Subject: Long-reach spot welding gun for our underbody line

We build robot cells for car bodies. On the next floor assemblies some spots lie far in from the panel edge, and our present guns can't get there. We need a robotic spot welding gun with at least 1,050 mm of clear depth behind the electrodes. We expect to order 150 a year.

It must press with 3 kN and weld at 12 kA, 20% duty, in any attitude. The tips should open at least 250 mm and cover that distance within 0.8 s. Opening and force must be settable for each spot. Between 300 and 700 mm behind the electrodes, the panel's shape needs 450 mm of free width. From the robot's flange to its far end the gun may measure 2,050 mm, and it may weigh 250 kg.

Panels are clamped, and a seam can lie anywhere in a 10 mm band across the sheet. The gun must not drag the sheet to itself.

The robot's face is ISO 9409-1-160-11-M12: eleven M12 screws and a 12 mm dowel on a 160 mm circle, with a 100 mm pilot. Caps are ISO 5821, 16 x 20 mm, on a 12 mm 1:10 taper. The cell supplies 500 V at 1 kHz from the welding inverter, a 400 V servo drive, air at 6 bar, and water at 6 bar through G1/2. The weld timer gives 24 V, 0.15 A for sensors, and the robot's I/O another 24 V, 0.5 A with analogue signals. The gun must report lost water flow or overheating, so that the timer can refuse to weld.

Expect spatter, wet floors and three shifts. No welding current may stray into the robot's wrist.

The maker is a machine shop that works plate and bar. It has no foundry patterns or moulds, and a fitter or two with a hoist will build each gun.

Regards,
Body shop equipment purchasing

The designer's answer:

**What a metre of reach does to 3 kN**

The guard, hubs and pivot need room below the 1,050 mm of clear depth, so I put the electrodes 1,293 mm from the pivot. A weld then loads each arm with 3 kN × 1.293 m = 3.88 kN·m. With the gun on its side the moving arm's weight can add 45 kg × 9.81 × 0.655 m = 290 N·m. These two moments size the drive. The 2,050 mm limit leaves under a metre for drive, transformer and robot face, so they must lie across the gun or beside it.

**Scissor or C-frame**

A C-frame puts the drive in line with one electrode. With 250 mm of stroke, rod and guide make it over 500 mm long, and it would stand out sideways on the end of a metre-long arm, where its weight loads the wrist most. A scissor keeps the drive behind the pivot. I take the scissor.

The drive pushes on levers 297 mm behind the pivot, a ratio of 4.35 to 1. The tips open 13 degrees, 290 mm, for 72 mm of rod stroke. Pushing the levers apart closes the tips.

**Closing force from an 8 N·m motor**

The rod needs 3.88 / 0.297 = 13.1 kN. An air cylinder at 6 bar would need a 167 mm bore, and would not hold any chosen opening. A servo screw does.

With a 3 mm lead and 85% efficiency, 13.1 kN takes 7.3 N·m. The frameless motor gives 8 N·m rated and 11 at the drive's limit, so no gearbox is needed. A 5 mm lead would ask for 12 N·m. At 2,500 rpm the rod moves at 125 mm/s and the tips at up to 544 mm/s.

The planetary roller screw, 21 x 3, is rated at 50 kN dynamic: (50/13.1)³ gives 56 million turns at full force. Two 7305 angular-contact bearings take its thrust. A bronze sleeve guides the nut in an anodised tube, so side load stays off the rollers. The rod can go 10 mm past the point where new caps meet, for arm bending and dressed caps.

**Arms that carry force and current**

Straight arms between the same root and tip would leave 410 mm between them at the root and 368 mm at the tips. Cranked outward, they leave 524 mm.

Aluminium arms would be lighter, but would bend 1.8 times as much at the same section and conduct only about half as well. The mass limit allows copper alloy, so each arm is one 32 mm CuCr1Zr plate of about 45 kg that does both jobs. At the root, 3 kN × 1,051 mm on a section 125 × 32 mm gives 38 MPa, or about 45 MPa at the tapped hole for the cable bar. Each tip gives way by about 1.2 mm: 3,000 × 1,048³ / (3 × 125,000 × 7.5 million).

A groove in each face holds a cooling hose. Six M12 bolts clamp the root between 2 mm laminate sheets. At 40 kN each, two faces, friction 0.2 and a mean radius of 78 mm, they hold 7.5 kN·m against 3.4. Two of the laminate sleeves fit their holes closely and locate the arm.

**A pivot that keeps the tips in line**

Play at the pivot shows fourfold or more at the caps. The fixed hub is a tongue and the moving hub a fork. A 42CrMo4 pin is shrunk into the tongue and carries the fork on two preloaded 32008 tapered roller bearings. In a weld they share 13.1 + 3 = 16.1 kN. The lock nuts can shift the fork 1 mm either way to line up the tips.

The pin's ends turn in bushes in two carrier cheeks. Four stays, each 140 mm long, space the cheeks and set 0.2 mm of end float.

**Letting the fixed tip find the sheet**

If the fixed arm were rigid on the robot, a seam out of place would be bent to meet it. So the whole scissor swings 0.7 degrees on the main pivot, 16 mm at the tip. The robot stops with the fixed tip just clear of the sheet, and the swing takes it there.

A spring could balance the weight in one attitude only. I use a 125 mm double-acting air cylinder with a proportional valve. At 6 bar it pulls 6.9 kN on a 171 mm lever, which is 1.18 kN·m. The two arms alone make 2 × 45 × 9.81 × 0.655 = 580 N·m when level. In travel the cylinder holds the scissor on its stops; at the spot the valve balances that attitude's weight.

**12 kA made on the gun**

Feeding 12 kA from the cabinet would need very heavy cables through the robot, so the transformer rides on the carrier. Four coils of 13 turns against one turn give 500 / 52 = 9.6 V, and draw 231 A at 12 kA. The two cores work at 500 / (4 × 1,000 × 52 × 0.0024) = 1.0 T. Two disc diodes, rated at 8 kA, conduct in turn, so each carries 6 kA on average. Water runs behind both faces of each diode, and the whole is cast in epoxy.

Two 500 mm² air-cooled jumpers a side lead to the arms. At 20% duty each carries 2.7 kA rms, or 5.4 A/mm². Each has a thermal switch on the lug at either end. The terminal bar's water keeps its own end cold, so a switch there alone would miss a loose bolt at the arm. The lead to the arm is tied to the jumper's side, where bending hardly stretches it. The copper makes 5.4² × 0.02 = 0.58 W per metre and mm², or 580,000 W/m³. Over the 0.39 m between the lugs, the rope's middle then runs at most 580,000 × 0.39² / (8 × 380) = 29 K hotter than its ends. Set to 90 °C, the two switches keep the rubber sleeve at about 120 °C or less.

Three water branches serve the transformer and the two sides. Each has a flow switch in its return. These stand in series with twelve thermal switches, four in the transformer and two on each jumper, and the chain gives the "ready" signal.

**A robot face that blocks stray current**

Part of the flange's screw circle lies under the cheeks, where no key reaches. A separate 25 mm adapter therefore goes on the robot first, and six M12 bolts hold the gun to it. A 3 mm laminate sheet, six glass-epoxy bushes and two laminate pins insulate the joint. The pins lie out of line, so the gun fits one way only.

**Plate work for 150 guns**

Without patterns or moulds, the yokes are stacks of flat parts. Swing, clamp and lever plates are 7075 aluminium, routed from plate, four of each per gun and the same on both sides. Hubs are milled from both sides, with pivot bores cut last. Three of the actuator's housings are turned, then given flats. Copper turns are milled with open water channels and closed by brazed lids. Motor, screw, bearings, brake, resolver, coils, cores, diodes, valve and connectors are bought.

**Building it, and getting back in**

The pivot is preloaded on the bench and the yokes are stacked on it. The equaliser goes in and the cheeks close from both sides. Actuator, foot, transformer, box and manifold follow, then arms, jumpers and guard. Two screws then tie the guard's seam to the cheeks. Both motor cables arch over the cheek's edge, because their plugs sink as the gun opens.

An arm lifts out with its hoses once guard, jumpers, bolts, dowel sleeves and water stems are off. A set screw frees the brake for opening by hand. The screw's nut can be greased only with the gun wide open.

**Check against the brief**

- Clear depth, 1,050 mm: met in the panel's plane, 1,179 mm over the screws in the guard's seam with the gun upright and the tips closed. Close beside the arms the guard stands higher and leaves only about 1,020 mm over its screws; whether a panel comes that near the arms so deep in is a question to the buyer, still unanswered. If one does, guard, clamps and cable bars must come about 30 mm lower, since the clamps' own tops leave only 1,048 mm and the bars' 1,038. The guard is soft sheet, and its middle lies 160 mm below the screws on the clamps. With a loose seam it could hang as far the other way when the tips point down, which would leave 1,020 − 160 = 860 mm, a miss. So a screw on a 34 mm post ties the seam to each cheek. The seam lies 1,187 mm behind the tips, and in the panel's plane no point of it is over 125 mm from a screw: 1,187 − 125 = 1,062 mm at worst. With the gun wide open the right sheet needs 254 mm from its clamp's screws to the rivets, and has 262. Beside the arms the sheet can still sag toward the tips; to be tested.
- Force, 3 kN in any attitude: met, but only with the drive's 19.6 kN peak. With the arm's weight against it the rod needs 14.0 kN of 14.2 rated, and the electrode, the clamp and friction come on top.
- 12 kA at 20% duty: coils and diodes are within their ratings, at 231 A of 300 A and 6 kA of 8 kA. That 9.6 V can drive 12 kA round so long a loop isn't shown; the voltage drop over diodes, jumpers, arms and sheets must be worked out. Temperatures of diodes and jumpers are to be tested.
- Opening, 250 mm: met, 290 mm. In 0.8 s: 250 mm takes 61 mm of rod, 0.49 s at full speed, plus ramps; to be tested.
- Settable opening and force: met by the servo drive; force to be calibrated.
- Free width, 450 mm: met, 524 mm.
- Length, 2,050 mm: met, 1,827 mm.
- Mass, 250 kg: met by estimate, 200 to 230 kg; to be weighed.
- 10 mm seam band: met. The fixed arm's bending under 3 kN uses 1.2 mm of the tip's travel and standing clear about 1 mm more, so the 11 mm of a half-degree swing would miss the band by about 1 mm. The stops allow 0.7 degrees: 1,293 × sin 0.7° = 15.8 mm, or 13.6 mm after both losses. The 3.6 mm to spare are needed: the yoke bends a little too, and 0.1 mm at the stops is 1 mm at the tip. How lightly the tip rests on the sheet is to be tested.
- Robot face, caps and supplies: met. The adapter has eleven holes for M12 and a 12 mm dowel on a 160 mm circle, and a 100 mm pilot; the shank has the 12 mm 1:10 taper. Water enters by G1/2, and the air valve takes 5 W / 24 V = 0.21 A of the robot's 0.5 A.
- Sensor supply, 0.15 A: uncertain. The flow switches take 3 W / 24 V = 0.125 A and the whole chain, by a guess, about 0.14 A. What the board and the "ready" signal draw must be worked out; they have 0.025 A.
- Lost flow or overheating reported: met for the water, the transformer and the jumpers. The jumpers are cooled by air, so no flow switch would notice one that runs hot; each of the four has an insulated thermal switch at either end, in the same chain. The temperature test must confirm their 90 °C, and show how soon they answer a loose bolt.
- Stray current: insulated; to be tested at 500 V.
- Spatter, wet floors and three shifts: guard, bellows and O-rings are fitted; protection and life are to be tested in service. Before that, the arm's fatigue must be calculated with the thread's notch on top of the 45 MPa at the cable bar's hole.
- Shop without patterns or moulds: met; the made pieces are cut from plate, bar, tube and sheet. The heaviest, a 45 kg arm, is lowered into its clamp by the hoist.
- One hazard stays open: the rubber buffer behind the nut stops only a creeping overrun, so the drive must brake before it. It needs a safe end position in the drive, or a buffer sized for 125 mm/s; neither is in the model yet.

design.py (build123d, millimetres) builds the pieces and their assembly, and ends with product, the parts list, where each made piece names the folder of its shop programs. Part 1 of 4:

FILE: design.py
"""Long-reach scissor spot welding gun for a robot, with a servo screw drive and its own transformer.

x runs along the electrodes, y along the pivot, z along the arms. Plates are drawn in (x, h), where h is
the height above the centre line of the drilled beams.
"""
import math
from collections import defaultdict, namedtuple
from contextlib import contextmanager

from build123d import *

# ---------------------------------------------------------------- skeleton
BEAM_Z = 560                    # centre line of the beams above the end of the robot's centring ring
PIVOT = (0, -40)                # main pivot
LEVER_EYE = (337, -337)
ELECTRODE_H = 1253
OPEN = 0.75                     # degrees by which the moving arm stands open
OPENING = 13                    # its whole swing
TIP_FORCE = 3000                # N
PLAY = 0.04                     # running fits, taken off the shaft
SLIP = 0.12                     # spigots between housings, and the stator's bond line
TIGHT = 0.04                    # press fits, added to the shaft
SEAM = 0.05                     # gap of a brazed or bonded seat
LEAD_IN = 0.5

# ---------------------------------------------------------------- layers, as distances from the middle plane
ARM_T, INSULATOR_T, CLAMP_T, SWING_T, LEVER_T, CHEEK_T, PIVOT_FLANGE = 32, 2, 30, 20, 15, 20, 2
CLAMP_Y = ARM_T / 2 + INSULATOR_T
SWING_Y = CLAMP_Y + CLAMP_T
LEVER_Y = SWING_Y - LEVER_T
YOKE_Y = SWING_Y + SWING_T
CHEEK_Y = YOKE_Y + PIVOT_FLANGE
CARRIER_Y = CHEEK_Y + CHEEK_T

# ---------------------------------------------------------------- carrier
BASE_L, BASE_T, BASE_WINDOW, ADAPTER_T, ROBOT_INSULATOR_T = 310, 20, (150, 100, 20), 25, 3
ROBOT_PCD, ROBOT_PILOT, PILOT_L, PILOT_SEAT, PILOT_BORE = 160, 100, 7, (96, 10), 84       # ISO 9409-1-160-11-M12
BASE_Z = PILOT_L + ADAPTER_T + ROBOT_INSULATOR_T
FOOT_H = BASE_Z + BASE_T - BEAM_Z
ADAPTER = [(152, -62, 8), (152, 62, 8), (52, 104, 8), (-52, 104, 8), (-152, 62, 8), (-152, -62, 8), (-52, -104, 8), (52, -104, 8)]
ADAPTER_BOLTS = [(x, y) for x in (-135, 135) for y in (-48, 0, 48)]     # drawn to 90 N m from the gun's side
ADAPTER_PINS, LOCATING_D, LOCATING_L = [(-105, 0), (105, 30)], 16, 44   # out of line, so that the gun fits one way only
BOLT_BUSH_D, BOLT_FLANGE, LARGE_WASHER = 18, (36, 3), {5: (5.3, 15, 2), 12: (13, 37, 3)}         # washers to DIN 7349 and ISO 7093
FOOT_SCREWS, FOOT_DOWELS, FOOT_SEAT = (-144, -122, 122, 144), (-86, 86), 10
STAY_X, STAY_H, FOOT_STAY_H = 102, -167, -490                   # the lower screw of each stay
STAY, STAY_PITCH = (20, 50), 28                                 # flat bar on edge, with two screws in each end
RAIL_H = (STAY_H, -355)
RAIL_L, RAIL_W, RAIL_T = 232, 34, 15
STOP_EDGE, STOP_H = -200, -159
CHEEK = [(BASE_L / 2, FOOT_H), (BASE_L / 2, -420, 20), (135, -361, 20), (113, -283, 7), (167, -283, 3), (167, -110, 10), (42, -80, 20),
         (42, 28, 20), (-42, 28, 20), (-42, -80, 20), (STOP_EDGE, -130, 8), (STOP_EDGE, -175, 3), (-186, -175, 7), (-186, -196, 7),
         (-246, -196, 10), (-246, -226, 10), (-186, -226, 12), (-176, -236, 10), (-118, -236, 12), (-118, -420, 8), (-BASE_L / 2, -420, 3), (-BASE_L / 2, FOOT_H)]
CHEEK_WINDOW = [(-72, -400, 15), (72, -400, 15), (72, -245, 15), (32, -245, 15), (32, -181, 10), (60, -181, 10), (60, -135, 15), (-72, -135, 15)]
GUIDE_PAD, GUIDE_PAD_D, GUIDE_GAP = (-232, -210), 20, 0.3       # on the bolt in the cheek's nose: it backs the left lever in a side crash
Connector = namedtuple("Connector", "d flange pitch poles at")  # thread, square flange, its screws' pitch, and the place on the front cheek
CONNECTORS = {"Power": Connector(23, 36, 29, 6, (-62, -460)), "Feedback": Connector(17, 30, 23, 9, (36, -478)), "Signal": Connector(12, 24, 18, 8, (68, -478))}
CONNECTOR_FLANGE = 3.5

# ---------------------------------------------------------------- main pivot, as distances from the middle plane
TONGUE_Y, FORK_Y, CUP_Y, END_FLOAT = 28, 30, 37, 0.1
PIVOT_D, CUP_D, CUP_W, CONE_W, CUP_SHOULDER, PIVOT_NUT = 40, 68, 14.5, 19, 60, (58, 11)     # tapered roller bearing 32008 and lock nut KMK 8
EAR_Y, CUP_GRIP = CUP_Y + CONE_W, 0.03                          # the cups' seats are N7
TONGUE_BORE, SHRINK, PIVOT_COLLAR = 42, 0.06, (48, 32)
JOURNAL_D, JOURNAL_END, PIVOT_BUSH = 30, 86, (34, 14, 42)       # the bush's diameter, its length in the cheek, and its flange

# ---------------------------------------------------------------- equaliser: z runs from the anchor pin to the clevis
EQUALISER_H, ANCHOR_X, EQUALISER_X = -211, 60, 165
ANCHOR_D, ANCHOR_SPIGOT = 25, (20, 18)
CYLINDER_BORE, CYLINDER_W, PISTON_ROD_D, AIR_BAR = 125, 134.6, 32, 6        # compact cylinder with a swivel flange to ISO 15552
SWIVEL_Y, CYLINDER_Z, AIR_PORTS_Z = (35, 65), (30, 50, 141), (68, 118)
CLEVIS_PIN_D, CLEVIS_W, CLEVIS_L, LUG_BUSH_D, EQUALISER_LUG_R, EQUALISER_LUG_T = 16, 32, 64, 18, 17, 15.8     # clevis M16 to ISO 8140
CYLINDER_L, CLIP_D, CLIP_T = ANCHOR_X + EQUALISER_X, 12, 1.3
VALVE, VALVE_AT, VALVE_SCREW_X = (110, 50, 40), (ANCHOR_X - sum(AIR_PORTS_Z) / 2, -432), 45

# ---------------------------------------------------------------- yokes
GRID, GRID_ROW, GRID_FIRST, BEAM_W = 25, 30, 65, 100
GRID_X = [GRID_FIRST + GRID * k for k in range(14)]
HUB_BOLTS = [(GRID_X[k], h) for k in (0, 2) for h in (-GRID_ROW, GRID_ROW)]
CLAMP_BOLTS = [(GRID_X[k], h) for k in (5, 11) for h in (-GRID_ROW, GRID_ROW)]
END_BOLTS = [(GRID_X[13], -GRID_ROW), (GRID_X[13], GRID_ROW)]
HUB_DOWELS, CLAMP_DOWELS = [(GRID_X[1], 0), (GRID_X[3], 0)], [(GRID_X[5], 0), (GRID_X[11], 0)]
LEVER_DOWELS = [(298, STOP_H), (233, STOP_H)]                   # the second, under the block
INNER_SCREWS, OUTER_SCREWS = ([(x, STOP_H + h) for h in (-20, 20)] for x in (233, 320))
LOWER_SCREWS, LEVER_SPARES = [(256, -226), (286, -226)], [(241, -226), (271, -226), (256, -211)]
LEVER_X, TONGUE_H, HUB_X, HUB_END = 220, -195, 50, 153
SWING = [(HUB_X + 2, -BEAM_W / 2, 3), (195, -BEAM_W / 2, 15), (LEVER_X, -120, 30), (LEVER_X, TONGUE_H, 3), (337, TONGUE_H, 10), (408, -68, 20), (408, BEAM_W / 2, 3), (HUB_X + 2, BEAM_W / 2, 3)]
SWING_WINDOW = [(248, -110, 10), (330, -110, 12), (348, -76, 10), (332, -62, 10), (235, -62, 10)]
HUB = [(HUB_END, -BEAM_W / 2, 3), (HUB_END, BEAM_W / 2, 3), (-42, BEAM_W / 2, 15), (-42, -82, 42), (30, -82, 25), (55, -BEAM_W / 2, 20)]
LEVER = [(LEVER_X, -238, 3), (300, -238, 18), (300, -373, 22), (380, -373, 24), (380, -138, 10), (362, -125, 10), (LEVER_X, -125, 3)]
LEVER_HOLE = (LEVER_EYE[0], LEVER_EYE[1] + 26)
SPACER_WINDOW = (248, 304, -206, -138, 14)
LEVER_SPACER = [(LEVER_X, -237, 3), (297, -237, 3), (334, -195, 10), (334, -126, 3), (LEVER_X, -126, 3)]
BLOCK = (LEVER_X, 279, STOP_H - 33, STOP_H + 33, 3)
STOP_BLOCK_T, BOLT_PLATE_T = 20, 10
STOP_HEAD_X = 241
EQUALISE = 0.7                                                  # degrees by which the fixed arm may go to meet the work, 16 mm at the tip
STOP_GAP = round(math.radians(EQUALISE) * (PIVOT[1] - STOP_H + 13), 2)      # at the far rim of the washer under the stop screw's head
GUARD_LUG, GUARD_LUG_T = (354, 408, GRID_ROW - 13, GRID_ROW + 13, 2), 8
SPACER_D = 20
CLAMP_X, CLAMP_TOP, CLAMP_NOTCH = (172, 363), 205, (325, 152)
CLAMP = [(CLAMP_X[0], -BEAM_W / 2, 3), (CLAMP_X[1], -BEAM_W / 2, 3), (CLAMP_X[1], CLAMP_NOTCH[1], 4), (*CLAMP_NOTCH, 10), (CLAMP_NOTCH[0], CLAMP_TOP, 3), (CLAMP_X[0], CLAMP_TOP, 3)]
CLAMP_WINDOW = (212, 318, -32, 48, 15)
INSULATOR = [(CLAMP_X[0] - 2, 62, 3), (CLAMP_X[1] + 2, 62, 3), (CLAMP_X[1] + 2, 155, 3), (328, 155, 8), (328, CLAMP_TOP + 2, 3), (CLAMP_X[0] - 2, CLAMP_TOP + 2, 3)]

# ---------------------------------------------------------------- arms and electrodes
ARM_TOP, ARM_TIP_X, ROOT_X, ROOT_H = 1237, 184, (205, 330), 68
ARM = [(CLAMP_X[0], ROOT_H, 5), (CLAMP_X[1], ROOT_H, 5), (CLAMP_X[1], 150, 5), (ROOT_X[1], 150, 12), (ROOT_X[1], 221, 20), (403, 419, 60), (403, 1059, 60), (251, ARM_TOP),
       (ARM_TIP_X, ARM_TOP), (ARM_TIP_X, 1226, 15), (262, 1008, 60), (262, 510, 60), (ROOT_X[0], 354, 60), (ROOT_X[0], 198, 12), (CLAMP_X[0], 198, 5)]
ARM_BOLTS = [(190, 175), (190, 131), (190, 87), (308, 87), (345, 87), (345, 131)]
SLEEVE_D, FITTED_BOLTS = 16, [ARM_BOLTS[0], ARM_BOLTS[4]]       # on these two bolts the sleeves are the arm's dowels
ROOT_PLAY, ROOT_TOP = 0.2, CLAMP_TOP + 5                        # the root is skimmed, half from each face, so that it slides into its clamp
CLEAR_BOLTS = [spot for spot in ARM_BOLTS if spot not in FITTED_BOLTS]
LINE_D, LINE_BEND, LINE_Y, RUN_OUT, ELBOW_D, ELBOW_H = 12, 50, 10, 8, 18, 105
LINE_GRIP, LINE_BORE = 0.5, 8                                   # the hose is so much wider than its groove
BARB_D, BARB_L, BARB_COLLAR = 8.8, 16, 2
FEED_X, RETURN_X = 222, 212                                     # where the two cooling lines enter the holder
LINE_RUN = [(331, 962), (331, 521), (267, 293), (267, 205)]
FEED_LINE = [(FEED_X, ARM_TOP + RUN_OUT), (FEED_X, 1169), *LINE_RUN, (282, 150), (282, ELBOW_H)]
RETURN_LINE = [(RETURN_X, ARM_TOP + RUN_OUT), (RETURN_X, 1172), *LINE_RUN, (252, 150), (252, ELBOW_H)]
ELBOW_Z, ELBOW_PORT, ELBOW_STEM = (-6, 7.5), 2, 62              # from the line's middle: the elbow, the floor of its thread, and the end of its stem
HOLDER_SCREWS = [(x, y) for x in (196, 236) for y in (-10, 10)]
HOLDER_NOSE, HOLDER_END, HOLDER_W, HOLDER_TOP, HOLDER_D = 125, 244, 40, 10, 42
RIDGE_W, RIDGE_TOP = (24, 14), 18                               # the holder's back, between its screws
HOLDER_PORTS = [(FEED_X, -LINE_Y), (RETURN_X, LINE_Y)]
WATER_BORE, WATER_TUBE_D, WATER_TUBE = 8, 6, (15, FEED_X - 3)
SHANK_COLLAR, TAPER_L = 116, 25
SHANK_FLATS, FLATS_Z = 24, (106, 124)                           # for the spanner that twists the shank off its taper
CAP_D, CAP_L = 16, 20                                           # ISO 5821 cap on a 12 mm 1:10 taper
CABLE_BAR_T, CABLE_BAR_H, CABLE_BAR_Y = 30, (165, 215), (-139, ARM_T / 2)
CABLE_BAR_SCREWS, ARM_LUG = (178, 202), (-115, 182)             # (y, h) of the lug bolt

# ---------------------------------------------------------------- actuator: z runs from the rear pin to the rod eye
MOTOR_W, MOTOR_CORNER, MOTOR_BAR, TIE_XY = 100, 8, 135, 39
DRIVE_PIN_D, EYE_BUSH_D, EYE_W, EYE_R, BUSH_FLANGE, PIN_WASHER_T = 25, 28, 62, 24, 1.5, 4
CAP_Z, SHIELD_Z, HOUSING_Z, THRUST_Z, GUIDE_Z, GUIDE_END = 45, 112, 124, 262, 312, 532       # joints between the housings
SPIGOT, SPIGOT_D, STATOR_D, THRUST_D, SEAL_CHAMFER = 6, 84, 88, 62, 2.8
STATOR_Z, ROTOR_Z, BRAKE_Z, RESOLVER_Z, TAIL_Z = (134, 248), (146, 236), (78, 106), (55, 73), 118
BEARING_Z, BEARING_W, COLLAR_END, CROSS_PIN_Z, BRAKE_PIN_Z = 272, 17, 338, 324, 94
SHIM_BORE, SHIM_T = 50, 0.5                                     # DIN 988, picked so that the guide tube nips the thrust bearings' outer rings
BRAKE_D, BRAKE_BORE, BRAKE_HUB, DISC_ROOM, FRICTION_T, BRAKE_GAP, RELEASE_Z = 62, 27, (20, 90, 105), 6, 2, 0.2, 88      # the hub is square
RESOLVER_D, SHAFT_START, RESOLVER_PIN_Z, RESOLVER_GRUB_Z = 52, RESOLVER_Z[0] + 1, RESOLVER_Z[1] - 2, sum(RESOLVER_Z) / 2
CAP_PANEL, CAP_PANEL_DEPTH = (-29, 29, 57, 104, 5), 1           # sunk in the end cap's front and top
SCREW_D, LEAD, SCREW_END, NUT_D, NUT_Z, NUT_NOSE = 21, 3, 512, 45, (422, 477), 19           # planetary roller screw, with the tips closed
ROD_START, GUIDE_BORE, SLEEVE_LAND = NUT_Z[1] + 3, 56, 24       # the nut's sleeve is clamped by its lip between nut and rod
GREASE_GROOVE, GREASE_Z = (434, 438), 364                       # with the gun wide open the sleeve's groove lies under the nipple
ROD_D, ROD_END, BELLOWS_DISC_T, GUIDE_D, GUIDE_BUSH_Z, WIPER_L = 50, 617, 10, 70, (494, 524), 7
BELLOWS_Z, BELLOWS_D, BELLOWS_FOLDS, BELLOWS_DISC_D, CUFF = 445, (80, 102), 15, 90, 10
NUT_THREAD, NUT_LOCK_Z, ROD_THREAD, ROD_THREAD_L, ROD_BORE = 40, ROD_START + 6, 20, 22, (28, ROD_END - 18)
SOCKET_D, SOCKET_L, SHIELD_BORE = 15, 27, 24                    # the roller screw's seat in the shaft, and the shaft's way through the shield
EYE_FACE = ROD_END + BELLOWS_DISC_T - 2 * LEVER_EYE[0]
CUFF_D, CUFF_GROOVE = 64, (BELLOWS_Z - CUFF, BELLOWS_Z + 3)
CUFF_GRIP = 1.4                 # the small cuff is stretched into its groove
PLUG_Y, PLUG_Z = {"Power": 18, "Feedback": -18}, 88
LEAD_HOLES, MOTOR_EARTH = [(32, 20), (32, -20)], (18, 32)       # in the shield, for the phases and the thermal protector; the earth screw's seat stays bare
TIES = [(x, y) for x in (-TIE_XY, TIE_XY) for y in (-TIE_XY, TIE_XY)]
MOTOR_TORQUE, MOTOR_RPM, SCREW_EFFICIENCY = (8, 11), 2500, 0.85 # N m, rated and at the servo drive's limit

# ---------------------------------------------------------------- transformer: z runs up from its lower frame
TRAFO_W, TRAFO_D, TRAFO_L, TRAFO_H = 160, 120, 220, -375
TRAFO_Y = -(CARRIER_Y + RAIL_T + TRAFO_D / 2)
CASE_Z, CASE_WALL, FRAME_SPIGOT, MOUNT_X = (40, 175), 3, 3, 45
LOWER_WINDOW, UPPER_WINDOW, PAD_WINDOW = (118, 74, 9), (124, 62, 9), (54, 80, 9)      # the threads in the walls are blind, so the case holds its resin
TIE_RODS = [(x, y) for x in (-72, 72) for y in (-52, 52)]
SIDE_SCREW_Y, SIDE_SCREW_Z = 35, (20, 200)
CLIPS = [(2, 208), (2, 14)]                                     # (x, z) of the screws of the two cable clips
CORE_Z, CORE_LEG, CORE_WINDOW, BAND, POST_T = (43, 103), 20, (34, 72), (12, 0.5), 12
COIL_X, COIL_Z, COIL_T, BARRIER_T, OVERHANG = (26, 48), (15, 131), 9.6, 1, 5        # each coil lies between two barriers, which stand out all round it
TURN_X, TURN_Z, SECONDARY_T, SECONDARY_LID_T = (24, 50), (13, 39), 10, 2            # legs and foot of a secondary turn
COIL_BOND = 0.2                                                 # on each face of a coil: the stack goes into the cores and leaves the clamp's force to the diodes
SECONDARY_Y = COIL_T + 2 * (BARRIER_T + COIL_BOND)
LID_Y = SECONDARY_Y + SECONDARY_T + SECONDARY_LID_T
DIODE_D, DIODE_T, DIODE_Z, OUTPUT_T, TAP, TAP_W = 44, 5, 190, 14, (37, 151), 22
WATER_LINK, SEAL_D, SEAL_T, SEAL_SEAT, RUNGS_Z = (26, 176), 13, 8, 1, (183, 197)    # where the water crosses to the plus plate, and its two bores between the diodes
STUB_X, STUB_D, STUB_Z, STUB_BUSH_D, TAIL_ELBOW_Z = 43, 8, (-30, 21), 14, -42
STUB_Y = SECONDARY_Y + SECONDARY_T / 2
CHANNEL_W, CHANNEL_DEPTH = 6, 7                                 # up and down the tap leg, along foot and diode leg, and three times behind the diode
CHANNEL = [(-STUB_X, 27), (-STUB_X, 136), (-31, 136), (-31, 26), (37, 26), (37, DIODE_Z + 14), (-20, DIODE_Z + 14), (-20, DIODE_Z), (22, DIODE_Z), (22, WATER_LINK[1]), (-WATER_LINK[0], WATER_LINK[1])]
TAB_X, TAB_TOP = (22, 58), 268
TAB_SCREWS = [(x, z) for x in (30, 50) for z in (230, 256)]
PAD_L, PAD_POCKET, TOP_COVER, TOP_COVER_T, BOTTOM_COVER_T = 8, 4, (-68, 68, -58, 43, 3), 2, 8
SPRING_STACK, THRUST_FLANGE = 7.9, 3                            # three nested disc springs, set to the diodes' 22 kN
COIL_LEAD, SWITCH_LEAD = (-48, 15), (48, 28)                    # where the leads of current coil and thermal switches leave the cover
DIODE_SWITCH, COIL_SWITCH, SWITCH_SIZE = (31, DIODE_Z), -18, (9, 5)     # buried beside each diode and on each outer coil
BAR_X, BAR_W, BAR_H, BAR_STEP_H, BAR_T, BAR_FOOT_T = 40, 54, (-153, 5), -102, 26, 46
BAR_Y = TRAFO_Y - OUTPUT_T / 2 - BAR_FOOT_T                     # front of the terminal bars
BAR_LUGS, BAR_PORT, BAR_CROSS_H, SENSE_H = (-20, -63), 16, -86, -42
BOX_PLATE_T, BOX, BOX_H, BOX_BASE, BOX_WALL = 10, (100, 115, 81), -274, 54, 3
BOX_SCREWS = [(x, y) for x in (-40, 40) for y in (-15, 15)]
LID_SCREWS = [(x, y) for x in (-42, 42) for y in (-49.5, 49.5)]
TOP_GLANDS, BOTTOM_GLANDS, TEST_SOCKET = [(-26, 25), (24, 38)], [(-28, 32), (0, 32), (28, 32)], (0, 41)
BOARD, BOARD_T, BOARD_Z = (64, 86), 1.6, 11
BOARD_SCREWS = [(x, y) for x in (-27, 27) for y in (-38, 38)]
TERMINAL_X, TERMINAL_PITCH = 14, 3.5
TERMINALS = {"J1": (1, -20, 2), "J2": (1, 20, 2), "J3": (-1, -24, 4), "J4": (-1, 0, 7), "J5": (-1, 24, 3)}      # side, y and poles, in the order of the glands
MANIFOLD, MANIFOLD_H = (52, 90, 54), -400
HOSE_D, STRAP_W, STRAP_T, FLOW_SWITCH_L = 12, 22, 1.5, 34
STRAPS = {"low": ((-104, -163, 28), (-1, 0.5, 0.45)), "left": ((-152, -142, 72), (-1, 0.2, 0.8)), "right": ((116, -161, 34), (1, 0.5, 0.6)),
          "riser": ((143, -158, -132), (0.15, 0, 1))}           # (x, y, h) and direction
ROOT_STRAP_Y = 84
PORT_X, GALLERY_Y = (13, 38), 15

# ---------------------------------------------------------------- jumpers and guard
LUG_W, LUG_T, LUG_FLAT, LUG_NECK, LUG_L = 34, 20, (-18, 27), 44, 52      # the rope is pressed solid in a copper sleeve, through the whole flat
ROPE_D, BARREL_D, JACKET_D, VENT_D, VENT_PITCH, VENT_ROWS = 29, 31, 36, 8, 17, 6
LUG_SWITCH_X = 22                                               # a jumper's thermal switches, between the bolt's washer and the lug's neck
LEAD_LIFT, TIE_W, TIE_T = JACKET_D / 2 + 1, 5, 1.2              # their lead, from the rope's middle, and its ties
JUMPER_RUNS = ((140, 180, 94, 92), (176, 215, 92, 100))         # inner and outer: first straight and radius, last straight and radius
GUARD_T, GUARD_H, GUARD_LOW, GUARD_BENDS, GUARD_SLOPE = 2, 220, 62, (60, 42), 66
GUARD_SCREWS = [(x, y) for x in (215, 300) for y in (-CLAMP_Y - CLAMP_T / 2, CLAMP_Y + CLAMP_T / 2)]
GUARD_RIVETS = [(x, y) for x in (-40, 40) for y in (-150, -75, 0, 75)]
GUARD_SLOT = (ROOT_X[0] - 3, ROOT_X[1] + 4, -ARM_T / 2 - 3, ARM_T / 2 + 3, 3)
GUARD_CREST, GUARD_SLANT, GUARD_LAP, GUARD_RIVET_HOLE, GUARD_SCREW_HOLE = 200, {"left": 6, "right": 3}, 50, 5.2, 6.6
# the hanging ends, bend by bend: distance, slant, angle, radius, front and rear edge; then the last corners; the wrinkles are left out
GUARD_DRAPE = {"left": ([(377, -14, 86, 70, -200, 95), (112, 0, 30, 120, -180, 95)], [(14, -160), (60, 95)]),
               "right": ([(372, 9, 80, 125, -208, 95)], [(75, -208), (150, 70)])}

# ---------------------------------------------------------------- hole tables
UP, DOWN, PLUS_X, MINUS_X, PLUS_Y, MINUS_Y = (0, 0, 1), (0, 0, -1), (1, 0, 0), (-1, 0, 0), (0, 1, 0), (0, -1, 0)
PITCH = {3: 0.5, 4: 0.7, 5: 0.8, 6: 1, 8: 1.25, 10: 1.5, 12: 1.75, 16: 2}
G14, G12 = dict(d=13.157, pitch=1.337), dict(d=20.955, pitch=1.814)      # ISO 228 pipe threads G1/4 and G1/2
Holes = namedtuple("Holes", "kind d spots depth way through pitch lead")


def holes(kind, d, spots, depth, way=DOWN, through=False, pitch=None, lead=None):
    """One row of a hole table. kind: "drill", "flat" (flat floor), "fit" (H7, with a lead-in) or "tap"."""
    return Holes(kind, d, spots, depth, way, through, pitch or (PITCH[d] if kind == "tap" else 0), LEAD_IN * (kind == "fit") if lead is None else lead)


def at(z, spots):
    return [(x, y, z) for x, y in spots]


def through(kind, d, spots, t, **more):
    """Holes through a plate that lies on z = 0."""
    return holes(kind, d, at(t, spots), t, through=True, **more)


def both_faces(kind, d, spots, low, high, depth):
    return [holes(kind, d, at(high, spots), depth), holes(kind, d, at(low, spots), depth, UP)]


def circle(d, count, first=0):
    return [(d / 2 * math.cos(a), d / 2 * math.sin(a)) for a in (math.radians(first + 360 * k / count) for k in range(count))]


FOOT_Y = (-CHEEK_Y - CHEEK_T / 2, CHEEK_Y + CHEEK_T / 2)
GUARD_TIES, CHEEK_TOP = [(0, y) for y in FOOT_Y], max(h for x, h, *r in CHEEK)      # the screws that tie the guard's seam to the cheeks
GUIDE_SCREWS, BRAKE_SCREWS = circle(84, 6), circle(54, 3, 90)
FRAME_FACES = ((-TRAFO_D / 2, PLUS_Y), (TRAFO_D / 2, MINUS_Y))
EARTH_SCREW, EARTH_STUD = (0, 52), (-36, 14)                    # on the upper frame for the secondary's resistor, on the bottom cover for the supply's earth
ROBOT_SCREWS, FOOT_SPOTS = circle(ROBOT_PCD, 12)[1:], [(x, y) for x in FOOT_SCREWS for y in FOOT_Y]
STAY_SCREWS, FOOT_STAY_SCREWS = ([(x, h + rise) for rise in (0, STAY_PITCH) for x in (-STAY_X, STAY_X)] for h in (STAY_H, FOOT_STAY_H))
VALVE_SCREWS = [(VALVE_AT[0] + x, VALVE_AT[1]) for x in (-VALVE_SCREW_X, VALVE_SCREW_X)]
PLUS_HEAD = (-34, 46, WATER_LINK[1] - 11)                       # left, right and lower edge of the plus plate at the diodes
PLUS_PLUGS = [((x, PLUS_HEAD[2], OUTPUT_T / 2), PLUS_Y, 6.4, RUNGS_Z[1] - PLUS_HEAD[2]) for x in (-WATER_LINK[0], WATER_LINK[0])] + \
             [((PLUS_HEAD[1], z, OUTPUT_T / 2), MINUS_X, 6.8, PLUS_HEAD[1] + WATER_LINK[0] + 3.5) for z in RUNGS_Z]       # mouth, way, diameter and depth of its four water bores


def flange_screws(kind, x=0, y=0):
    half = CONNECTORS[kind].pitch / 2
    return [(x + u, y + v) for u in (-half, half) for v in (-half, half)]


def water_link(x, z, way, depth):
    """The seat of a water seal in a plate's face, and the hole under it."""
    return [holes("flat", SEAL_D + 0.5, [(x, WATER_LINK[1], z)], SEAL_SEAT, way), holes("drill", CHANNEL_W, [(x, WATER_LINK[1], z)], depth, way)]


HUB_HOLES = [holes("drill", 11, at(SWING_Y, HUB_BOLTS), 2 * SWING_Y, through=True), holes("fit", 10, at(SWING_Y, HUB_DOWELS), 2 * SWING_Y, through=True)]
SPACER_HOLES = [*both_faces("tap", 10, INNER_SCREWS + OUTER_SCREWS, -LEVER_Y, LEVER_Y, 26), *both_faces("tap", 8, LOWER_SCREWS, -LEVER_Y, LEVER_Y, 22)]
HOLES = {
    "Robot adapter": [through("drill", PILOT_BORE, [(0, 0)], ADAPTER_T), holes("fit", PILOT_SEAT[0], [(0, 0, 0)], PILOT_SEAT[1] + 0.5, UP), through("drill", 13.5, ROBOT_SCREWS, ADAPTER_T),
                      holes("flat", 25, at(ADAPTER_T, ROBOT_SCREWS), 15), holes("fit", 12, [(ROBOT_PCD / 2, 0, 0)], ADAPTER_T, UP, True),
                      through("fit", LOCATING_D, ADAPTER_PINS, ADAPTER_T), through("tap", 12, ADAPTER_BOLTS, ADAPTER_T)],
    "Robot insulator": [through("drill", BOLT_BUSH_D, ADAPTER_BOLTS, ROBOT_INSULATOR_T), through("drill", LOCATING_D + 0.5, ADAPTER_PINS, ROBOT_INSULATOR_T)],
    "Base plate": [through("drill", BOLT_BUSH_D, ADAPTER_BOLTS, BASE_T), through("fit", 10, [(x, y) for x in FOOT_DOWELS for y in FOOT_Y], BASE_T), holes("fit", LOCATING_D, at(0, ADAPTER_PINS), BASE_T, UP, True),
                   through("drill", 9, FOOT_SPOTS, BASE_T), holes("flat", 16.5, at(0, FOOT_SPOTS), FOOT_SEAT, UP)],
    "Cheek": [through("fit", PIVOT_BUSH[0], [PIVOT], CHEEK_T), through("fit", ANCHOR_SPIGOT[0], [(ANCHOR_X, EQUALISER_H)], CHEEK_T), through("drill", 11, [*STAY_SCREWS, *FOOT_STAY_SCREWS, GUIDE_PAD], CHEEK_T),
              through("tap", 10, [(-STAY_X, RAIL_H[1]), (STAY_X, RAIL_H[1])], CHEEK_T), through("tap", 8, [(138, -271)], CHEEK_T), through("tap", 6, VALVE_SCREWS, CHEEK_T),
              holes("tap", 3, at(CHEEK_T, [spot for kind, size in CONNECTORS.items() for spot in flange_screws(kind, *size.at)]), 6),
              holes("tap", 10, [(STOP_EDGE, STOP_H, CHEEK_T / 2)], 32, PLUS_X), holes("tap", 8, [(x, FOOT_H, CHEEK_T / 2) for x in FOOT_SCREWS], 22, PLUS_Y),
              holes("fit", 10, [(x, FOOT_H, CHEEK_T / 2) for x in FOOT_DOWELS], 13, PLUS_Y), holes("tap", 6, [(0, CHEEK_TOP, CHEEK_T / 2)], 18, MINUS_Y)],
    "Stay": both_faces("tap", 10, [(0, -STAY_PITCH / 2), (0, STAY_PITCH / 2)], 0, 2 * CHEEK_Y, 24),
    "Guide pad": [through("tap", 10, [(0, 0)], CHEEK_Y - SWING_Y - GUIDE_GAP)],
    "Rail": [through("drill", 11, [(x, 0) for x in (-STAY_X, -MOUNT_X, MOUNT_X, STAY_X)], RAIL_T)],
    "Fixed hub": [*HUB_HOLES, holes("fit", TONGUE_BORE, at(TONGUE_Y, [PIVOT]), 2 * TONGUE_Y, through=True)],
    "Moving hub": [*HUB_HOLES, *both_faces("fit", CUP_D - CUP_GRIP, [PIVOT], -EAR_Y, EAR_Y, CONE_W), *both_faces("flat", CUP_SHOULDER, [PIVOT], -CUP_Y, CUP_Y, CUP_Y - TONGUE_Y)],
    "Swing plate": [through("drill", 11, [(x, h) for x in GRID_X for h in (-GRID_ROW, GRID_ROW)] + INNER_SCREWS + OUTER_SCREWS, SWING_T),
                    through("fit", 10, [(x, 0) for x in GRID_X[1::2]] + LEVER_DOWELS, SWING_T)],
    "Clamp plate": [through("drill", 11, CLAMP_BOLTS, CLAMP_T), through("drill", 13, CLEAR_BOLTS, CLAMP_T), through("fit", SLEEVE_D, FITTED_BOLTS, CLAMP_T), through("fit", 10, CLAMP_DOWELS, CLAMP_T),
                    holes("tap", 6, [(x, CLAMP_TOP, CLAMP_T / 2) for x, y in GUARD_SCREWS if y > 0], 14, MINUS_Y)],
    "Lever plate": [through("drill", 11, INNER_SCREWS + OUTER_SCREWS, LEVER_T), through("drill", 9, LOWER_SCREWS, LEVER_T), through("tap", 8, LEVER_SPARES, LEVER_T),
                    through("fit", 10, LEVER_DOWELS, LEVER_T), through("fit", DRIVE_PIN_D, [LEVER_EYE], LEVER_T), through("drill", 6, [LEVER_HOLE], LEVER_T)],
    "Lever spacer": SPACER_HOLES,
    "Equaliser spacer": [*SPACER_HOLES, holes("fit", LUG_BUSH_D, [(EQUALISER_X, EQUALISER_H, EQUALISER_LUG_T / 2)], EQUALISER_LUG_T, through=True)],
    "Stop block": [through("drill", 11, INNER_SCREWS, STOP_BLOCK_T)],
    "Bolt plate": [through("drill", 11, INNER_SCREWS, BOLT_PLATE_T)],
    "Guard lug": [through("drill", 11, [(x, GRID_ROW) for x in GRID_X[12:]], GUARD_LUG_T)],
    "Arm insulator": [through("drill", SLEEVE_D + 0.2, ARM_BOLTS, INSULATOR_T)],
    "Arm": [through("drill", SLEEVE_D + 0.2, CLEAR_BOLTS, ARM_T), through("fit", SLEEVE_D, FITTED_BOLTS, ARM_T), through("drill", ELBOW_D + 0.2, [FEED_LINE[-1], RETURN_LINE[-1]], ARM_T),
            holes("tap", 6, [(x, ARM_TOP, ARM_T / 2 + y) for x, y in HOLDER_SCREWS], 15, MINUS_Y), holes("tap", 10, [(ROOT_X[1], h, ARM_T / 2) for h in CABLE_BAR_SCREWS], 21, MINUS_X)],
    # the holder's z is the distance from the tip, and its x points to the arm
    "Electrode holder": [holes("drill", 6.6, [(-RIDGE_TOP, y, x) for x, y in HOLDER_SCREWS], RIDGE_TOP + ELECTRODE_H - ARM_TOP, PLUS_X, True),
                         holes("flat", 13, [(-RIDGE_TOP, y, x) for x, y in HOLDER_SCREWS], RIDGE_TOP - HOLDER_TOP, PLUS_X),
                         holes("drill", 6, [(ELECTRODE_H - ARM_TOP, y, x) for x, y in HOLDER_PORTS], 18, MINUS_X),
                         holes("tap", 8, [(ELECTRODE_H - ARM_TOP, y, x) for x, y in HOLDER_PORTS], 10, MINUS_X),
                         *(row for z, s in ((FEED_X, -1), (RETURN_X, 1)) for row in (holes("drill", 5, [(0, s * HOLDER_W / 2, z)], HOLDER_W / 2, (0, -s, 0)), holes("tap", 6, [(0, s * HOLDER_W / 2, z)], 7.6, (0, -s, 0)))),
                         holes("tap", 8, [(0, 0, HOLDER_END)], 8)],
    "Cable bar": [through("drill", 11, [(0, h) for h in CABLE_BAR_SCREWS], CABLE_BAR_T), through("drill", 13, [ARM_LUG], CABLE_BAR_T)],
    "End cap": [holes("flat", 44, [(0, 0, SHIELD_Z)], SHIELD_Z - RESOLVER_Z[0] + 3), holes("fit", RESOLVER_D, [(0, 0, SHIELD_Z)], SHIELD_Z - RESOLVER_Z[0], lead=0),
                holes("fit", SPIGOT_D, [(0, 0, SHIELD_Z)], SHIELD_Z - 70, lead=SEAL_CHAMFER), holes("drill", 6.6, at(SHIELD_Z, TIES), SHIELD_Z - CAP_Z, through=True), holes("flat", 11, at(CAP_Z, TIES), 7, UP),
                holes("flat", 20, [(0, 0, RESOLVER_Z[0] - 3)], 5), holes("fit", EYE_BUSH_D, [(0, EYE_W / 2, 0)], EYE_W, MINUS_Y, True),
                *(holes("drill", CONNECTORS[kind].d - 4.5, [(MOTOR_W / 2, y, PLUG_Z)], 20, MINUS_X) for kind, y in PLUG_Y.items()),
                holes("tap", 3, [(MOTOR_W / 2, *spot) for kind, y in PLUG_Y.items() for spot in flange_screws(kind, y, PLUG_Z)], 5.3, MINUS_X),
                holes("flat", 6.6, [(0, MOTOR_W / 2, RESOLVER_GRUB_Z)], 12, MINUS_Y), holes("tap", 6, [(0, MOTOR_W / 2 - 12, RESOLVER_GRUB_Z)], 12.5, MINUS_Y, True),
                holes("tap", 8, [(0, MOTOR_W / 2, RELEASE_Z)], (MOTOR_W - SPIGOT_D) / 2 + 0.5, MINUS_Y, True)],
    "Bearing shield": [holes("drill", 6.6, at(HOUSING_Z, TIES), HOUSING_Z - SHIELD_Z, through=True), holes("tap", 4, at(SHIELD_Z - SPIGOT, [*BRAKE_SCREWS, MOTOR_EARTH]), 9.5, UP),
                       *(holes("drill", 6, at(z, LEAD_HOLES), (HOUSING_Z - SHIELD_Z) / 2 + SPIGOT, way, True, lead=LEAD_IN) for z, way in ((HOUSING_Z + SPIGOT, DOWN), (SHIELD_Z - SPIGOT, UP)))],
    "Motor housing": both_faces("tap", 6, TIES, HOUSING_Z, THRUST_Z, 20),
    "Thrust housing": [holes("drill", 6.6, at(GUIDE_Z, TIES), GUIDE_Z - THRUST_Z, through=True), holes("flat", 11, at(GUIDE_Z, TIES), 7), holes("tap", 6, at(GUIDE_Z, GUIDE_SCREWS), 15)],
    "Guide tube": [holes("drill", 6.6, at(GUIDE_Z, GUIDE_SCREWS), 12, UP, True), holes("tap", 6, [(0, GUIDE_D / 2, GREASE_Z)], (GUIDE_D - GUIDE_BORE) / 2 + 0.5, MINUS_Y, True)],
    "Nut sleeve": [holes("drill", 3, [(0, GUIDE_BORE / 2, sum(GREASE_GROOVE) / 2)], (GUIDE_BORE - NUT_D) / 2, MINUS_Y, True)],
    "Rotor shaft": [holes("fit", 6, [(18, 0, CROSS_PIN_Z)], 36, MINUS_X, True, lead=0), holes("fit", 4, [(7.5, 0, BRAKE_PIN_Z)], 15, MINUS_X, True, lead=0),
                    holes("fit", 3, [(6, 0, RESOLVER_PIN_Z)], 12, MINUS_X, True, lead=0), holes("tap", 5, [(0, 0, SHAFT_START)], 9.5, UP)],
    "Push rod": [holes("tap", 5, [(ROD_D / 2, 0, NUT_LOCK_Z)], (ROD_D - NUT_THREAD) / 2 + 0.5, MINUS_X, True)],
    "Bellows disc": [through("drill", 4, [(36, 0)], BELLOWS_DISC_T)],       # the bellows breathes through it
    "Rod eye": [holes("fit", EYE_BUSH_D, [(0, 0, EYE_W / 2)], EYE_W, through=True), holes("tap", ROD_THREAD, [(EYE_FACE, 0, 0)], ROD_THREAD_L + 2, PLUS_X, pitch=1.5),
                holes("tap", 6, [(EYE_FACE + ROD_THREAD_L / 2, EYE_R, 0)], EYE_R - ROD_THREAD / 2 + 0.5, MINUS_Y, True)],
    "Pin washer": [through("drill", 3, circle(29, 8), PIN_WASHER_T)],
    "Lower frame": [holes("drill", 6.6, at(CASE_Z[0] + FRAME_SPIGOT, TIE_RODS), CASE_Z[0] + FRAME_SPIGOT, through=True),
                    *(holes("tap", 10, [(x, y, RAIL_H[1] - TRAFO_H) for x in (-MOUNT_X, MOUNT_X)], 15.5, way) for y, way in FRAME_FACES),
                    *(holes("tap", 6, [(s * TRAFO_W / 2, y, SIDE_SCREW_Z[0]) for y in (-SIDE_SCREW_Y, SIDE_SCREW_Y)], 14.5, (-s, 0, 0)) for s in (-1, 1)),
                    holes("tap", 4, [(CLIPS[1][0], -TRAFO_D / 2, CLIPS[1][1])], 12, PLUS_Y)],
    "Upper frame": [holes("tap", 6, at(CASE_Z[1] - FRAME_SPIGOT, TIE_RODS), 15, UP), holes("tap", 5, at(TRAFO_L, [EARTH_SCREW]), 10),
                    *(holes("tap", 10, [(x, y, RAIL_H[0] - TRAFO_H) for x in (-MOUNT_X, MOUNT_X)], 15.5, way) for y, way in FRAME_FACES),
                    *(holes("tap", 12, [(0, y, DIODE_Z)], (TRAFO_D - PAD_WINDOW[1]) / 2, way, True) for y, way in FRAME_FACES),
                    holes("tap", 6, [(-TRAFO_W / 2, y, SIDE_SCREW_Z[1]) for y in (-SIDE_SCREW_Y, SIDE_SCREW_Y)], 12, PLUS_X),
                    holes("tap", 4, [(CLIPS[0][0], -TRAFO_D / 2, CLIPS[0][1])], 12, PLUS_Y)],
    "Bottom cover": [through("drill", 6.6, TIE_RODS, BOTTOM_COVER_T), through("drill", STUB_BUSH_D, [(s * STUB_X, s * STUB_Y) for s in (-1, 1)], BOTTOM_COVER_T),
                     through("tap", 4, [(0, -44), (0, 44)], BOTTOM_COVER_T), through("tap", 6, [EARTH_STUD], BOTTOM_COVER_T)],
    "Top cover": [through("drill", 6, [COIL_LEAD, SWITCH_LEAD], TOP_COVER_T)],
    "Secondary turn": [through("drill", 9, [(-TAP[0], TAP[1])], SECONDARY_T), *water_link(-WATER_LINK[0], 0, UP, SECONDARY_T - CHANNEL_DEPTH + 1),
                       *(holes(kind, d, [(-STUB_X, TURN_Z[0], SECONDARY_T / 2)], end - TURN_Z[0], PLUS_Y) for kind, d, end in (("flat", STUB_D + SEAM, STUB_Z[1]), ("drill", CHANNEL_W, CHANNEL[0][1] + 1)))],
    "Secondary lid": [through("drill", 9, [(-TAP[0], TAP[1])], SECONDARY_LID_T)],
    "Minus plate": [through("tap", 8, [(-TAP[0], TAP[1]), TAP] + [(-x, z) for x, z in TAB_SCREWS], OUTPUT_T)],
    "Plus plate": [through("tap", 8, TAB_SCREWS, OUTPUT_T), through("fit", 3, [(0, DIODE_Z)], OUTPUT_T, lead=0),
                   *water_link(-WATER_LINK[0], OUTPUT_T, DOWN, OUTPUT_T / 2), *water_link(WATER_LINK[0], 0, UP, OUTPUT_T / 2),
                   *(row for spot, way, d, depth in PLUS_PLUGS for row in (holes("drill", d, [spot], depth, way), holes("tap", 8, [spot], 8, way)))],
    # the terminal bar's front is z = 0
    "Terminal bar": [holes("drill", 9, [(x - BAR_X, z + TRAFO_H, 0) for x, z in TAB_SCREWS], BAR_FOOT_T, through=True), holes("tap", 12, [(0, h, 0) for h in BAR_LUGS], BAR_T, through=True),
                     holes("tap", 5, [(0, SENSE_H, -BAR_T)], 10, UP), holes("drill", 8, [(x, BAR_H[1], -BAR_T / 2) for x in (-BAR_PORT, BAR_PORT)], BAR_H[1] - BAR_CROSS_H + 3, MINUS_Y),
                     holes("tap", spots=[(x, BAR_H[1], -BAR_T / 2) for x in (-BAR_PORT, BAR_PORT)], depth=10, way=MINUS_Y, **G14),
                     holes("drill", 6.8, [(BAR_W / 2, BAR_CROSS_H, -BAR_T / 2)], BAR_W / 2 + BAR_PORT, MINUS_X), holes("tap", 8, [(BAR_W / 2, BAR_CROSS_H, -BAR_T / 2)], 8, MINUS_X)],
    "Box plate": [through("drill", 6.6, [(z, y) for z in SIDE_SCREW_Z for y in (-SIDE_SCREW_Y, SIDE_SCREW_Y)], BOX_PLATE_T),
                  through("tap", 4, [(BOX_H - TRAFO_H + x, y) for x, y in BOX_SCREWS], BOX_PLATE_T)],
    "Manifold": [holes("drill", 12, [(MANIFOLD[0], y, MANIFOLD[2] / 2) for y in (-GALLERY_Y, GALLERY_Y)], MANIFOLD[0] - 8, MINUS_X),
                 holes("tap", spots=[(MANIFOLD[0], y, MANIFOLD[2] / 2) for y in (-GALLERY_Y, GALLERY_Y)], depth=11, way=MINUS_X, **G12),
                 holes("drill", 6.6, [(MANIFOLD[0], y, SIDE_SCREW_Z[0] + TRAFO_H - MANIFOLD_H) for y in (-SIDE_SCREW_Y, SIDE_SCREW_Y)], MANIFOLD[0], MINUS_X, True),
                 *(row for z, way, ports in ((MANIFOLD[2], DOWN, [(x, y) for x in PORT_X for y in (-GALLERY_Y, GALLERY_Y)]), (0, UP, [(PORT_X[0], -GALLERY_Y), (PORT_X[1], GALLERY_Y)]))
                   for row in (holes("drill", 6, at(z, ports), MANIFOLD[2] / 2 - 3, way), holes("tap", spots=at(z, ports), depth=9, way=way, **G14)))],
}

# ---------------------------------------------------------------- turned profiles, as (diameter, z) from the lower end up
Round = namedtuple("Round", "outside inside threads", defaults=((), ()))
Thread = namedtuple("Thread", "male d pitch start end")


def stepped(first, *steps, edge=LEAD_IN, bore=False):
    """A shaft or bore from z = first through steps (diameter, end), with every free edge chamfered."""
    way, points, start = -1 if bore else 1, [], first
    for k, (d, end) in enumerate(steps):
        low, high = (way * (d - steps[j][0]) > 2 * edge > 0 if 0 <= j < len(steps) else edge > 0 for j in (k - 1, k + 1))
        points += [(d - 2 * way * edge, start), (d, start + edge)] if low else [(d, start)]
        points += [(d, end - edge), (d - 2 * way * edge, end)] if high else [(d, end)]
        start = end
    return points


def bush(d, bore, length, edge=LEAD_IN):
    return Round(stepped(0, (d, length), edge=edge), stepped(0, (bore, length), edge=0))


def flanged_bush(flange, d, bore, length):
    """The flange stands on z = 0, and the sleeve on the flange."""
    return Round(stepped(0, flange, (d, flange[1] + length)), stepped(0, (bore, flange[1] + length), edge=0))


def seal_mouth(d, z, inward):
    """The chamfer at the mouth of a bore, in which the next housing traps an O-ring."""
    return [(d + 2 * SEAL_CHAMFER, z), (d, z + inward * SEAL_CHAMFER)][::inward]


def tapped_pin(d, length, m, depth, edge):
    """A pin from z = 0 with a tapped hole in each end."""
    return Round(stepped(0, (d, length), edge=edge), (), [Thread(False, m, PITCH[m], 0, depth), Thread(False, m, PITCH[m], length, length - depth)])


BEARING_END, NUT_SEAT, ROD_TIP = BEARING_Z + 2 * BEARING_W, NUT_Z[1] + NUT_NOSE + 1, ROD_END + BELLOWS_DISC_T + ROD_THREAD_L
SEATS = [(17.01, SHIELD_Z + 4, TAIL_Z + 10), (20 + TIGHT, TAIL_Z + 10, ROTOR_Z[1]), (25.01, BEARING_Z + 3, BEARING_END)]      # ground, as (diameter, from, to): tail bearing, rotor, thrust bearings
PIVOT_THREAD_Y, PIVOT_SEAT_D = (EAR_Y - 1, YOKE_Y - END_FLOAT), PIVOT_D + 0.01       # the nuts may shift the fork 1 mm each way, to bring the tips in line
PIVOT_RELIEF_Y = PIVOT_THREAD_Y[0] - 3
PIVOT_SEATS = [(JOURNAL_D - PLAY, -JOURNAL_END, -PIVOT_THREAD_Y[1]), (PIVOT_SEAT_D, -PIVOT_RELIEF_Y, -TONGUE_Y), (TONGUE_BORE + SHRINK, -TONGUE_Y, TONGUE_Y),
               (PIVOT_SEAT_D, PIVOT_COLLAR[1], PIVOT_RELIEF_Y), (JOURNAL_D - PLAY, PIVOT_THREAD_Y[1], JOURNAL_END)]      # ground likewise
ANCHOR_END = CHEEK_Y + ANCHOR_SPIGOT[1]

TURNED = {
    "Pivot pin": Round(stepped(-JOURNAL_END, PIVOT_SEATS[0][::2], (PIVOT_D, -PIVOT_THREAD_Y[0]), (PIVOT_D - 2.4, -PIVOT_RELIEF_Y), PIVOT_SEATS[1][::2], PIVOT_SEATS[2][::2], PIVOT_COLLAR,
                               PIVOT_SEATS[3][::2], (PIVOT_D - 2.4, PIVOT_THREAD_Y[0]), (PIVOT_D, PIVOT_THREAD_Y[1]), PIVOT_SEATS[4][::2]),
                       (), [Thread(True, PIVOT_D, 1.5, s * PIVOT_THREAD_Y[1], s * PIVOT_THREAD_Y[0]) for s in (-1, 1)]),
    "Anchor pin": Round(stepped(-ANCHOR_END, (ANCHOR_SPIGOT[0] - PLAY, END_FLOAT - CHEEK_Y), (ANCHOR_D - PLAY, CHEEK_Y - END_FLOAT), (ANCHOR_SPIGOT[0] - PLAY, ANCHOR_END))),
    "Drive pin": tapped_pin(DRIVE_PIN_D - PLAY, 2 * SWING_Y, 8, 20, 1),
    "Centring ring": Round(stepped(0, (ROBOT_PILOT - PLAY, PILOT_L), (PILOT_SEAT[0] + 2 * TIGHT, PILOT_L + PILOT_SEAT[1])), stepped(0, (PILOT_BORE, PILOT_L + PILOT_SEAT[1]), edge=0)),
    "Locating pin": Round(stepped(0, (LOCATING_D - PLAY, LOCATING_L), edge=1)),
    "Insulating bush": flanged_bush(BOLT_FLANGE, BOLT_BUSH_D - 0.2, 12.5, BASE_T + ROBOT_INSULATOR_T - 0.5),
    "Stub bush": flanged_bush((STUB_BUSH_D + 4, 3), STUB_BUSH_D - SEAM, STUB_D + SEAM, BOTTOM_COVER_T),
    "Guide pad": Round(stepped(0, (GUIDE_PAD_D, CHEEK_Y - SWING_Y - GUIDE_GAP))),
    "Dowel sleeve": bush(SLEEVE_D - PLAY, 12.2, 2 * SWING_Y - 0.4),
    "Pin washer": bush(40, 8.5, PIN_WASHER_T),
    "Clamp spacer": bush(SPACER_D, 10.5, 2 * CLAMP_Y),
    "End spacer": bush(SPACER_D, 10.5, 2 * SWING_Y),
    "Bolt sleeve": bush(SLEEVE_D, 12.2, 2 * CLAMP_Y - 0.4, 0.3),
    "Guard post": bush(16, 6.6, GUARD_H - CLAMP_TOP),
    "Seam post": bush(16, 6.6, GUARD_LOW - CHEEK_TOP),
    "Tap spacer": bush(24, 9, DIODE_T),
    "Thrust piece": Round(stepped(0, (28, THRUST_FLANGE), (20, THRUST_FLANGE + 7))),
    "Nut sleeve": Round(stepped(NUT_Z[0], (GUIDE_BORE - SLIP, GREASE_GROOVE[0]), (GUIDE_BORE - 3, GREASE_GROOVE[1]), (GUIDE_BORE - SLIP, NUT_Z[0] + SLEEVE_LAND), (GUIDE_BORE - 2, ROD_START)),
                        stepped(NUT_Z[0], (NUT_D + SEAM, NUT_Z[1]), (NUT_THREAD + 0.2, ROD_START), edge=0)),
    "Pressure pad": Round(stepped(0, (DIODE_D + 2, PAD_L)), [(0, PAD_L - PAD_POCKET), (40.4, PAD_L - PAD_POCKET), (40.4, PAD_L - LEAD_IN), (41.4, PAD_L)]),
    "Bellows disc": bush(BELLOWS_DISC_D, ROD_THREAD + 0.2, BELLOWS_DISC_T, 1),
    # cap taper 12 mm, shank taper 18 mm, both 1:10 to ISO 1089
    "Shank": Round([(10.8, 11.5), (11.2, 12), (12, CAP_L), (12.7, 27), (17, 27), (18, 27.5), (18, 90), (27, SHANK_COLLAR), (27, 123), (26, 123.5), (18.18, 123.5), (15.83, 147), (15, 147.5)],
                   [(WATER_BORE, 11.5), (WATER_BORE, 147.5)]),
    "Electrode holder": Round([(27, HOLDER_NOSE), (28, HOLDER_NOSE + LEAD_IN), (HOLDER_D, 176), (HOLDER_D, ARM_TIP_X)],
                              [(18, HOLDER_NOSE), (15.5, HOLDER_NOSE + TAPER_L), (WATER_BORE, HOLDER_NOSE + TAPER_L), (WATER_BORE, RETURN_X + 1), (WATER_TUBE_D + SEAM, RETURN_X + 1), (WATER_TUBE_D + SEAM, HOLDER_END)]),
    "Bearing shield": Round(stepped(SHIELD_Z - SPIGOT, (SPIGOT_D - SLIP, SHIELD_Z), (MOTOR_BAR, HOUSING_Z), (STATOR_D - SLIP, HOUSING_Z + SPIGOT)),
                            stepped(SHIELD_Z - SPIGOT, (SHIELD_BORE, TAIL_Z - 1), (35, HOUSING_Z + SPIGOT), bore=True)),      # the tail bearing floats by 1 mm
    "Motor housing": Round([(MOTOR_BAR, HOUSING_Z), (MOTOR_BAR, THRUST_Z)],
                           [*seal_mouth(STATOR_D, HOUSING_Z, 1), (STATOR_D, STATOR_Z[1]), (SPIGOT_D, STATOR_Z[1]), *seal_mouth(SPIGOT_D, THRUST_Z, -1)]),
    "Thrust housing": Round(stepped(THRUST_Z - SPIGOT, (SPIGOT_D - SLIP, THRUST_Z), (MOTOR_BAR, GUIDE_Z)),
                            [(53, THRUST_Z - SPIGOT), (53, BEARING_Z), (THRUST_D, BEARING_Z), *seal_mouth(THRUST_D, GUIDE_Z, -1)]),
    "Guide tube": Round(stepped(BEARING_END + SHIM_T, (THRUST_D - SLIP, GUIDE_Z), (98, GUIDE_Z + 12), (GUIDE_D, CUFF_GROOVE[0]), (CUFF_D, CUFF_GROOVE[1]), (GUIDE_D, GUIDE_END)),
                        stepped(BEARING_END + SHIM_T, (GUIDE_BORE, GUIDE_BUSH_Z[0] - 4), (51, GUIDE_BUSH_Z[0]), (55, GUIDE_END - WIPER_L), (58, GUIDE_END), bore=True)),
    "Rotor shaft": Round(stepped(SHAFT_START, (12 - PLAY, RESOLVER_Z[1]), (15 - PLAY, SEATS[0][1]), SEATS[0][::2], SEATS[1][::2], (23, BEARING_Z - 16), (25, BEARING_Z),
                                 (22.6, SEATS[2][1]), SEATS[2][::2], (36, COLLAR_END)),
                         [(0, COLLAR_END - SOCKET_L), (SOCKET_D, COLLAR_END - SOCKET_L), (SOCKET_D, COLLAR_END - LEAD_IN), (SOCKET_D + 2 * LEAD_IN, COLLAR_END)], [Thread(True, 25, 1.5, BEARING_Z - 16, BEARING_Z)]),
    "Push rod": Round(stepped(ROD_START, (ROD_D - 2 * PLAY, ROD_END), (ROD_THREAD, ROD_END + 4), (ROD_THREAD - 3, ROD_END + 8), (ROD_THREAD, ROD_TIP), edge=1),
                      [*stepped(ROD_START, (NUT_THREAD, NUT_SEAT), (NUT_THREAD - 1.6, NUT_SEAT + 9), ROD_BORE, edge=0), (0, ROD_BORE[1])],
                      [Thread(False, NUT_THREAD, 1.5, ROD_START, NUT_SEAT), Thread(True, ROD_THREAD, 1.5, ROD_TIP, ROD_END + 8)]),
}


# ---------------------------------------------------------------- sketches and features
def outline(corners, plane=Plane.XY):
    """A sketch through corners (x, y) or (x, y, radius)."""
    with BuildSketch(plane) as sketch:
        Polygon(*[c[:2] for c in corners], align=None)
        for x, y, *radius in corners:
            if radius:
                fillet(sketch.vertices().sort_by_distance((x, y, 0))[0], radius[0])
    return sketch.sketch


def oblong(x0, x1, y0, y1, r=0, plane=Plane.XY):
    return outline([(x, y, r) if r else (x, y) for x, y in ((x0, y0), (x1, y0), (x1, y1), (x0, y1))], plane)


def centred(w, d, r=0, z=0):
    return oblong(-w / 2, w / 2, -d / 2, d / 2, r, Plane.XY.offset(z))


def half_section(profile):
    """The sketch that is revolved about z for a turned profile."""
    inside = list(profile.inside) or [(0, profile.outside[0][1])]
    if inside[-1][1] != profile.outside[-1][1] or not profile.inside:
        inside.append((0, profile.outside[-1][1]))
    if inside[0][1] != profile.outside[0][1]:
        inside.insert(0, (0, profile.outside[0][1]))
    return outline([(d / 2, z) for d, z in [*profile.outside, *inside[::-1]]], Plane.XZ)


def motor_square(z):
    a, b = MOTOR_W / 2, MOTOR_W / 2 - MOTOR_CORNER
    return outline([(a, -b), (a, b), (b, a), (-b, a), (-a, b), (-a, -b), (-b, -a), (b, -a)], Plane.XY.offset(z))


def elbow_window():
    """The slot through which the stems of both water elbows leave an arm's clamp."""
    return oblong(RETURN_LINE[-1][0] - 12, FEED_LINE[-1][0] + 12, ELBOW_H - 12, ELBOW_H + 12, 11)


def route(corners, radius, z=0):
    """A centre line through corners, with bends of one radius."""
    with BuildLine() as line:
        FilletPolyline(*at(z, corners), radius=radius)
    return line.wire()


def across(path, d, end=0):
    """A round section square to a path."""
    with BuildSketch(Plane(path @ end, z_dir=path % end)) as section:
        Circle(d / 2)
    return section.sketch


def groove_section(path, d):
    """A round-bottomed groove about a level path, open toward +z."""
    plane = Plane(path @ 0, x_dir=Vector(UP).cross(path % 0), z_dir=path % 0)
    return oblong(-d / 2, d / 2, 0, d, plane=plane) + across(path, d)


def pilot(row):
    """Diameter and depth of the drill that makes a hole, or goes before its tap or reamer."""
    if row.kind == "tap":
        return round(row.d - row.pitch + 0.01, 1), row.depth + (0 if row.through else 3 * row.pitch)
    return row.d - 0.15 * (row.kind == "fit"), row.depth
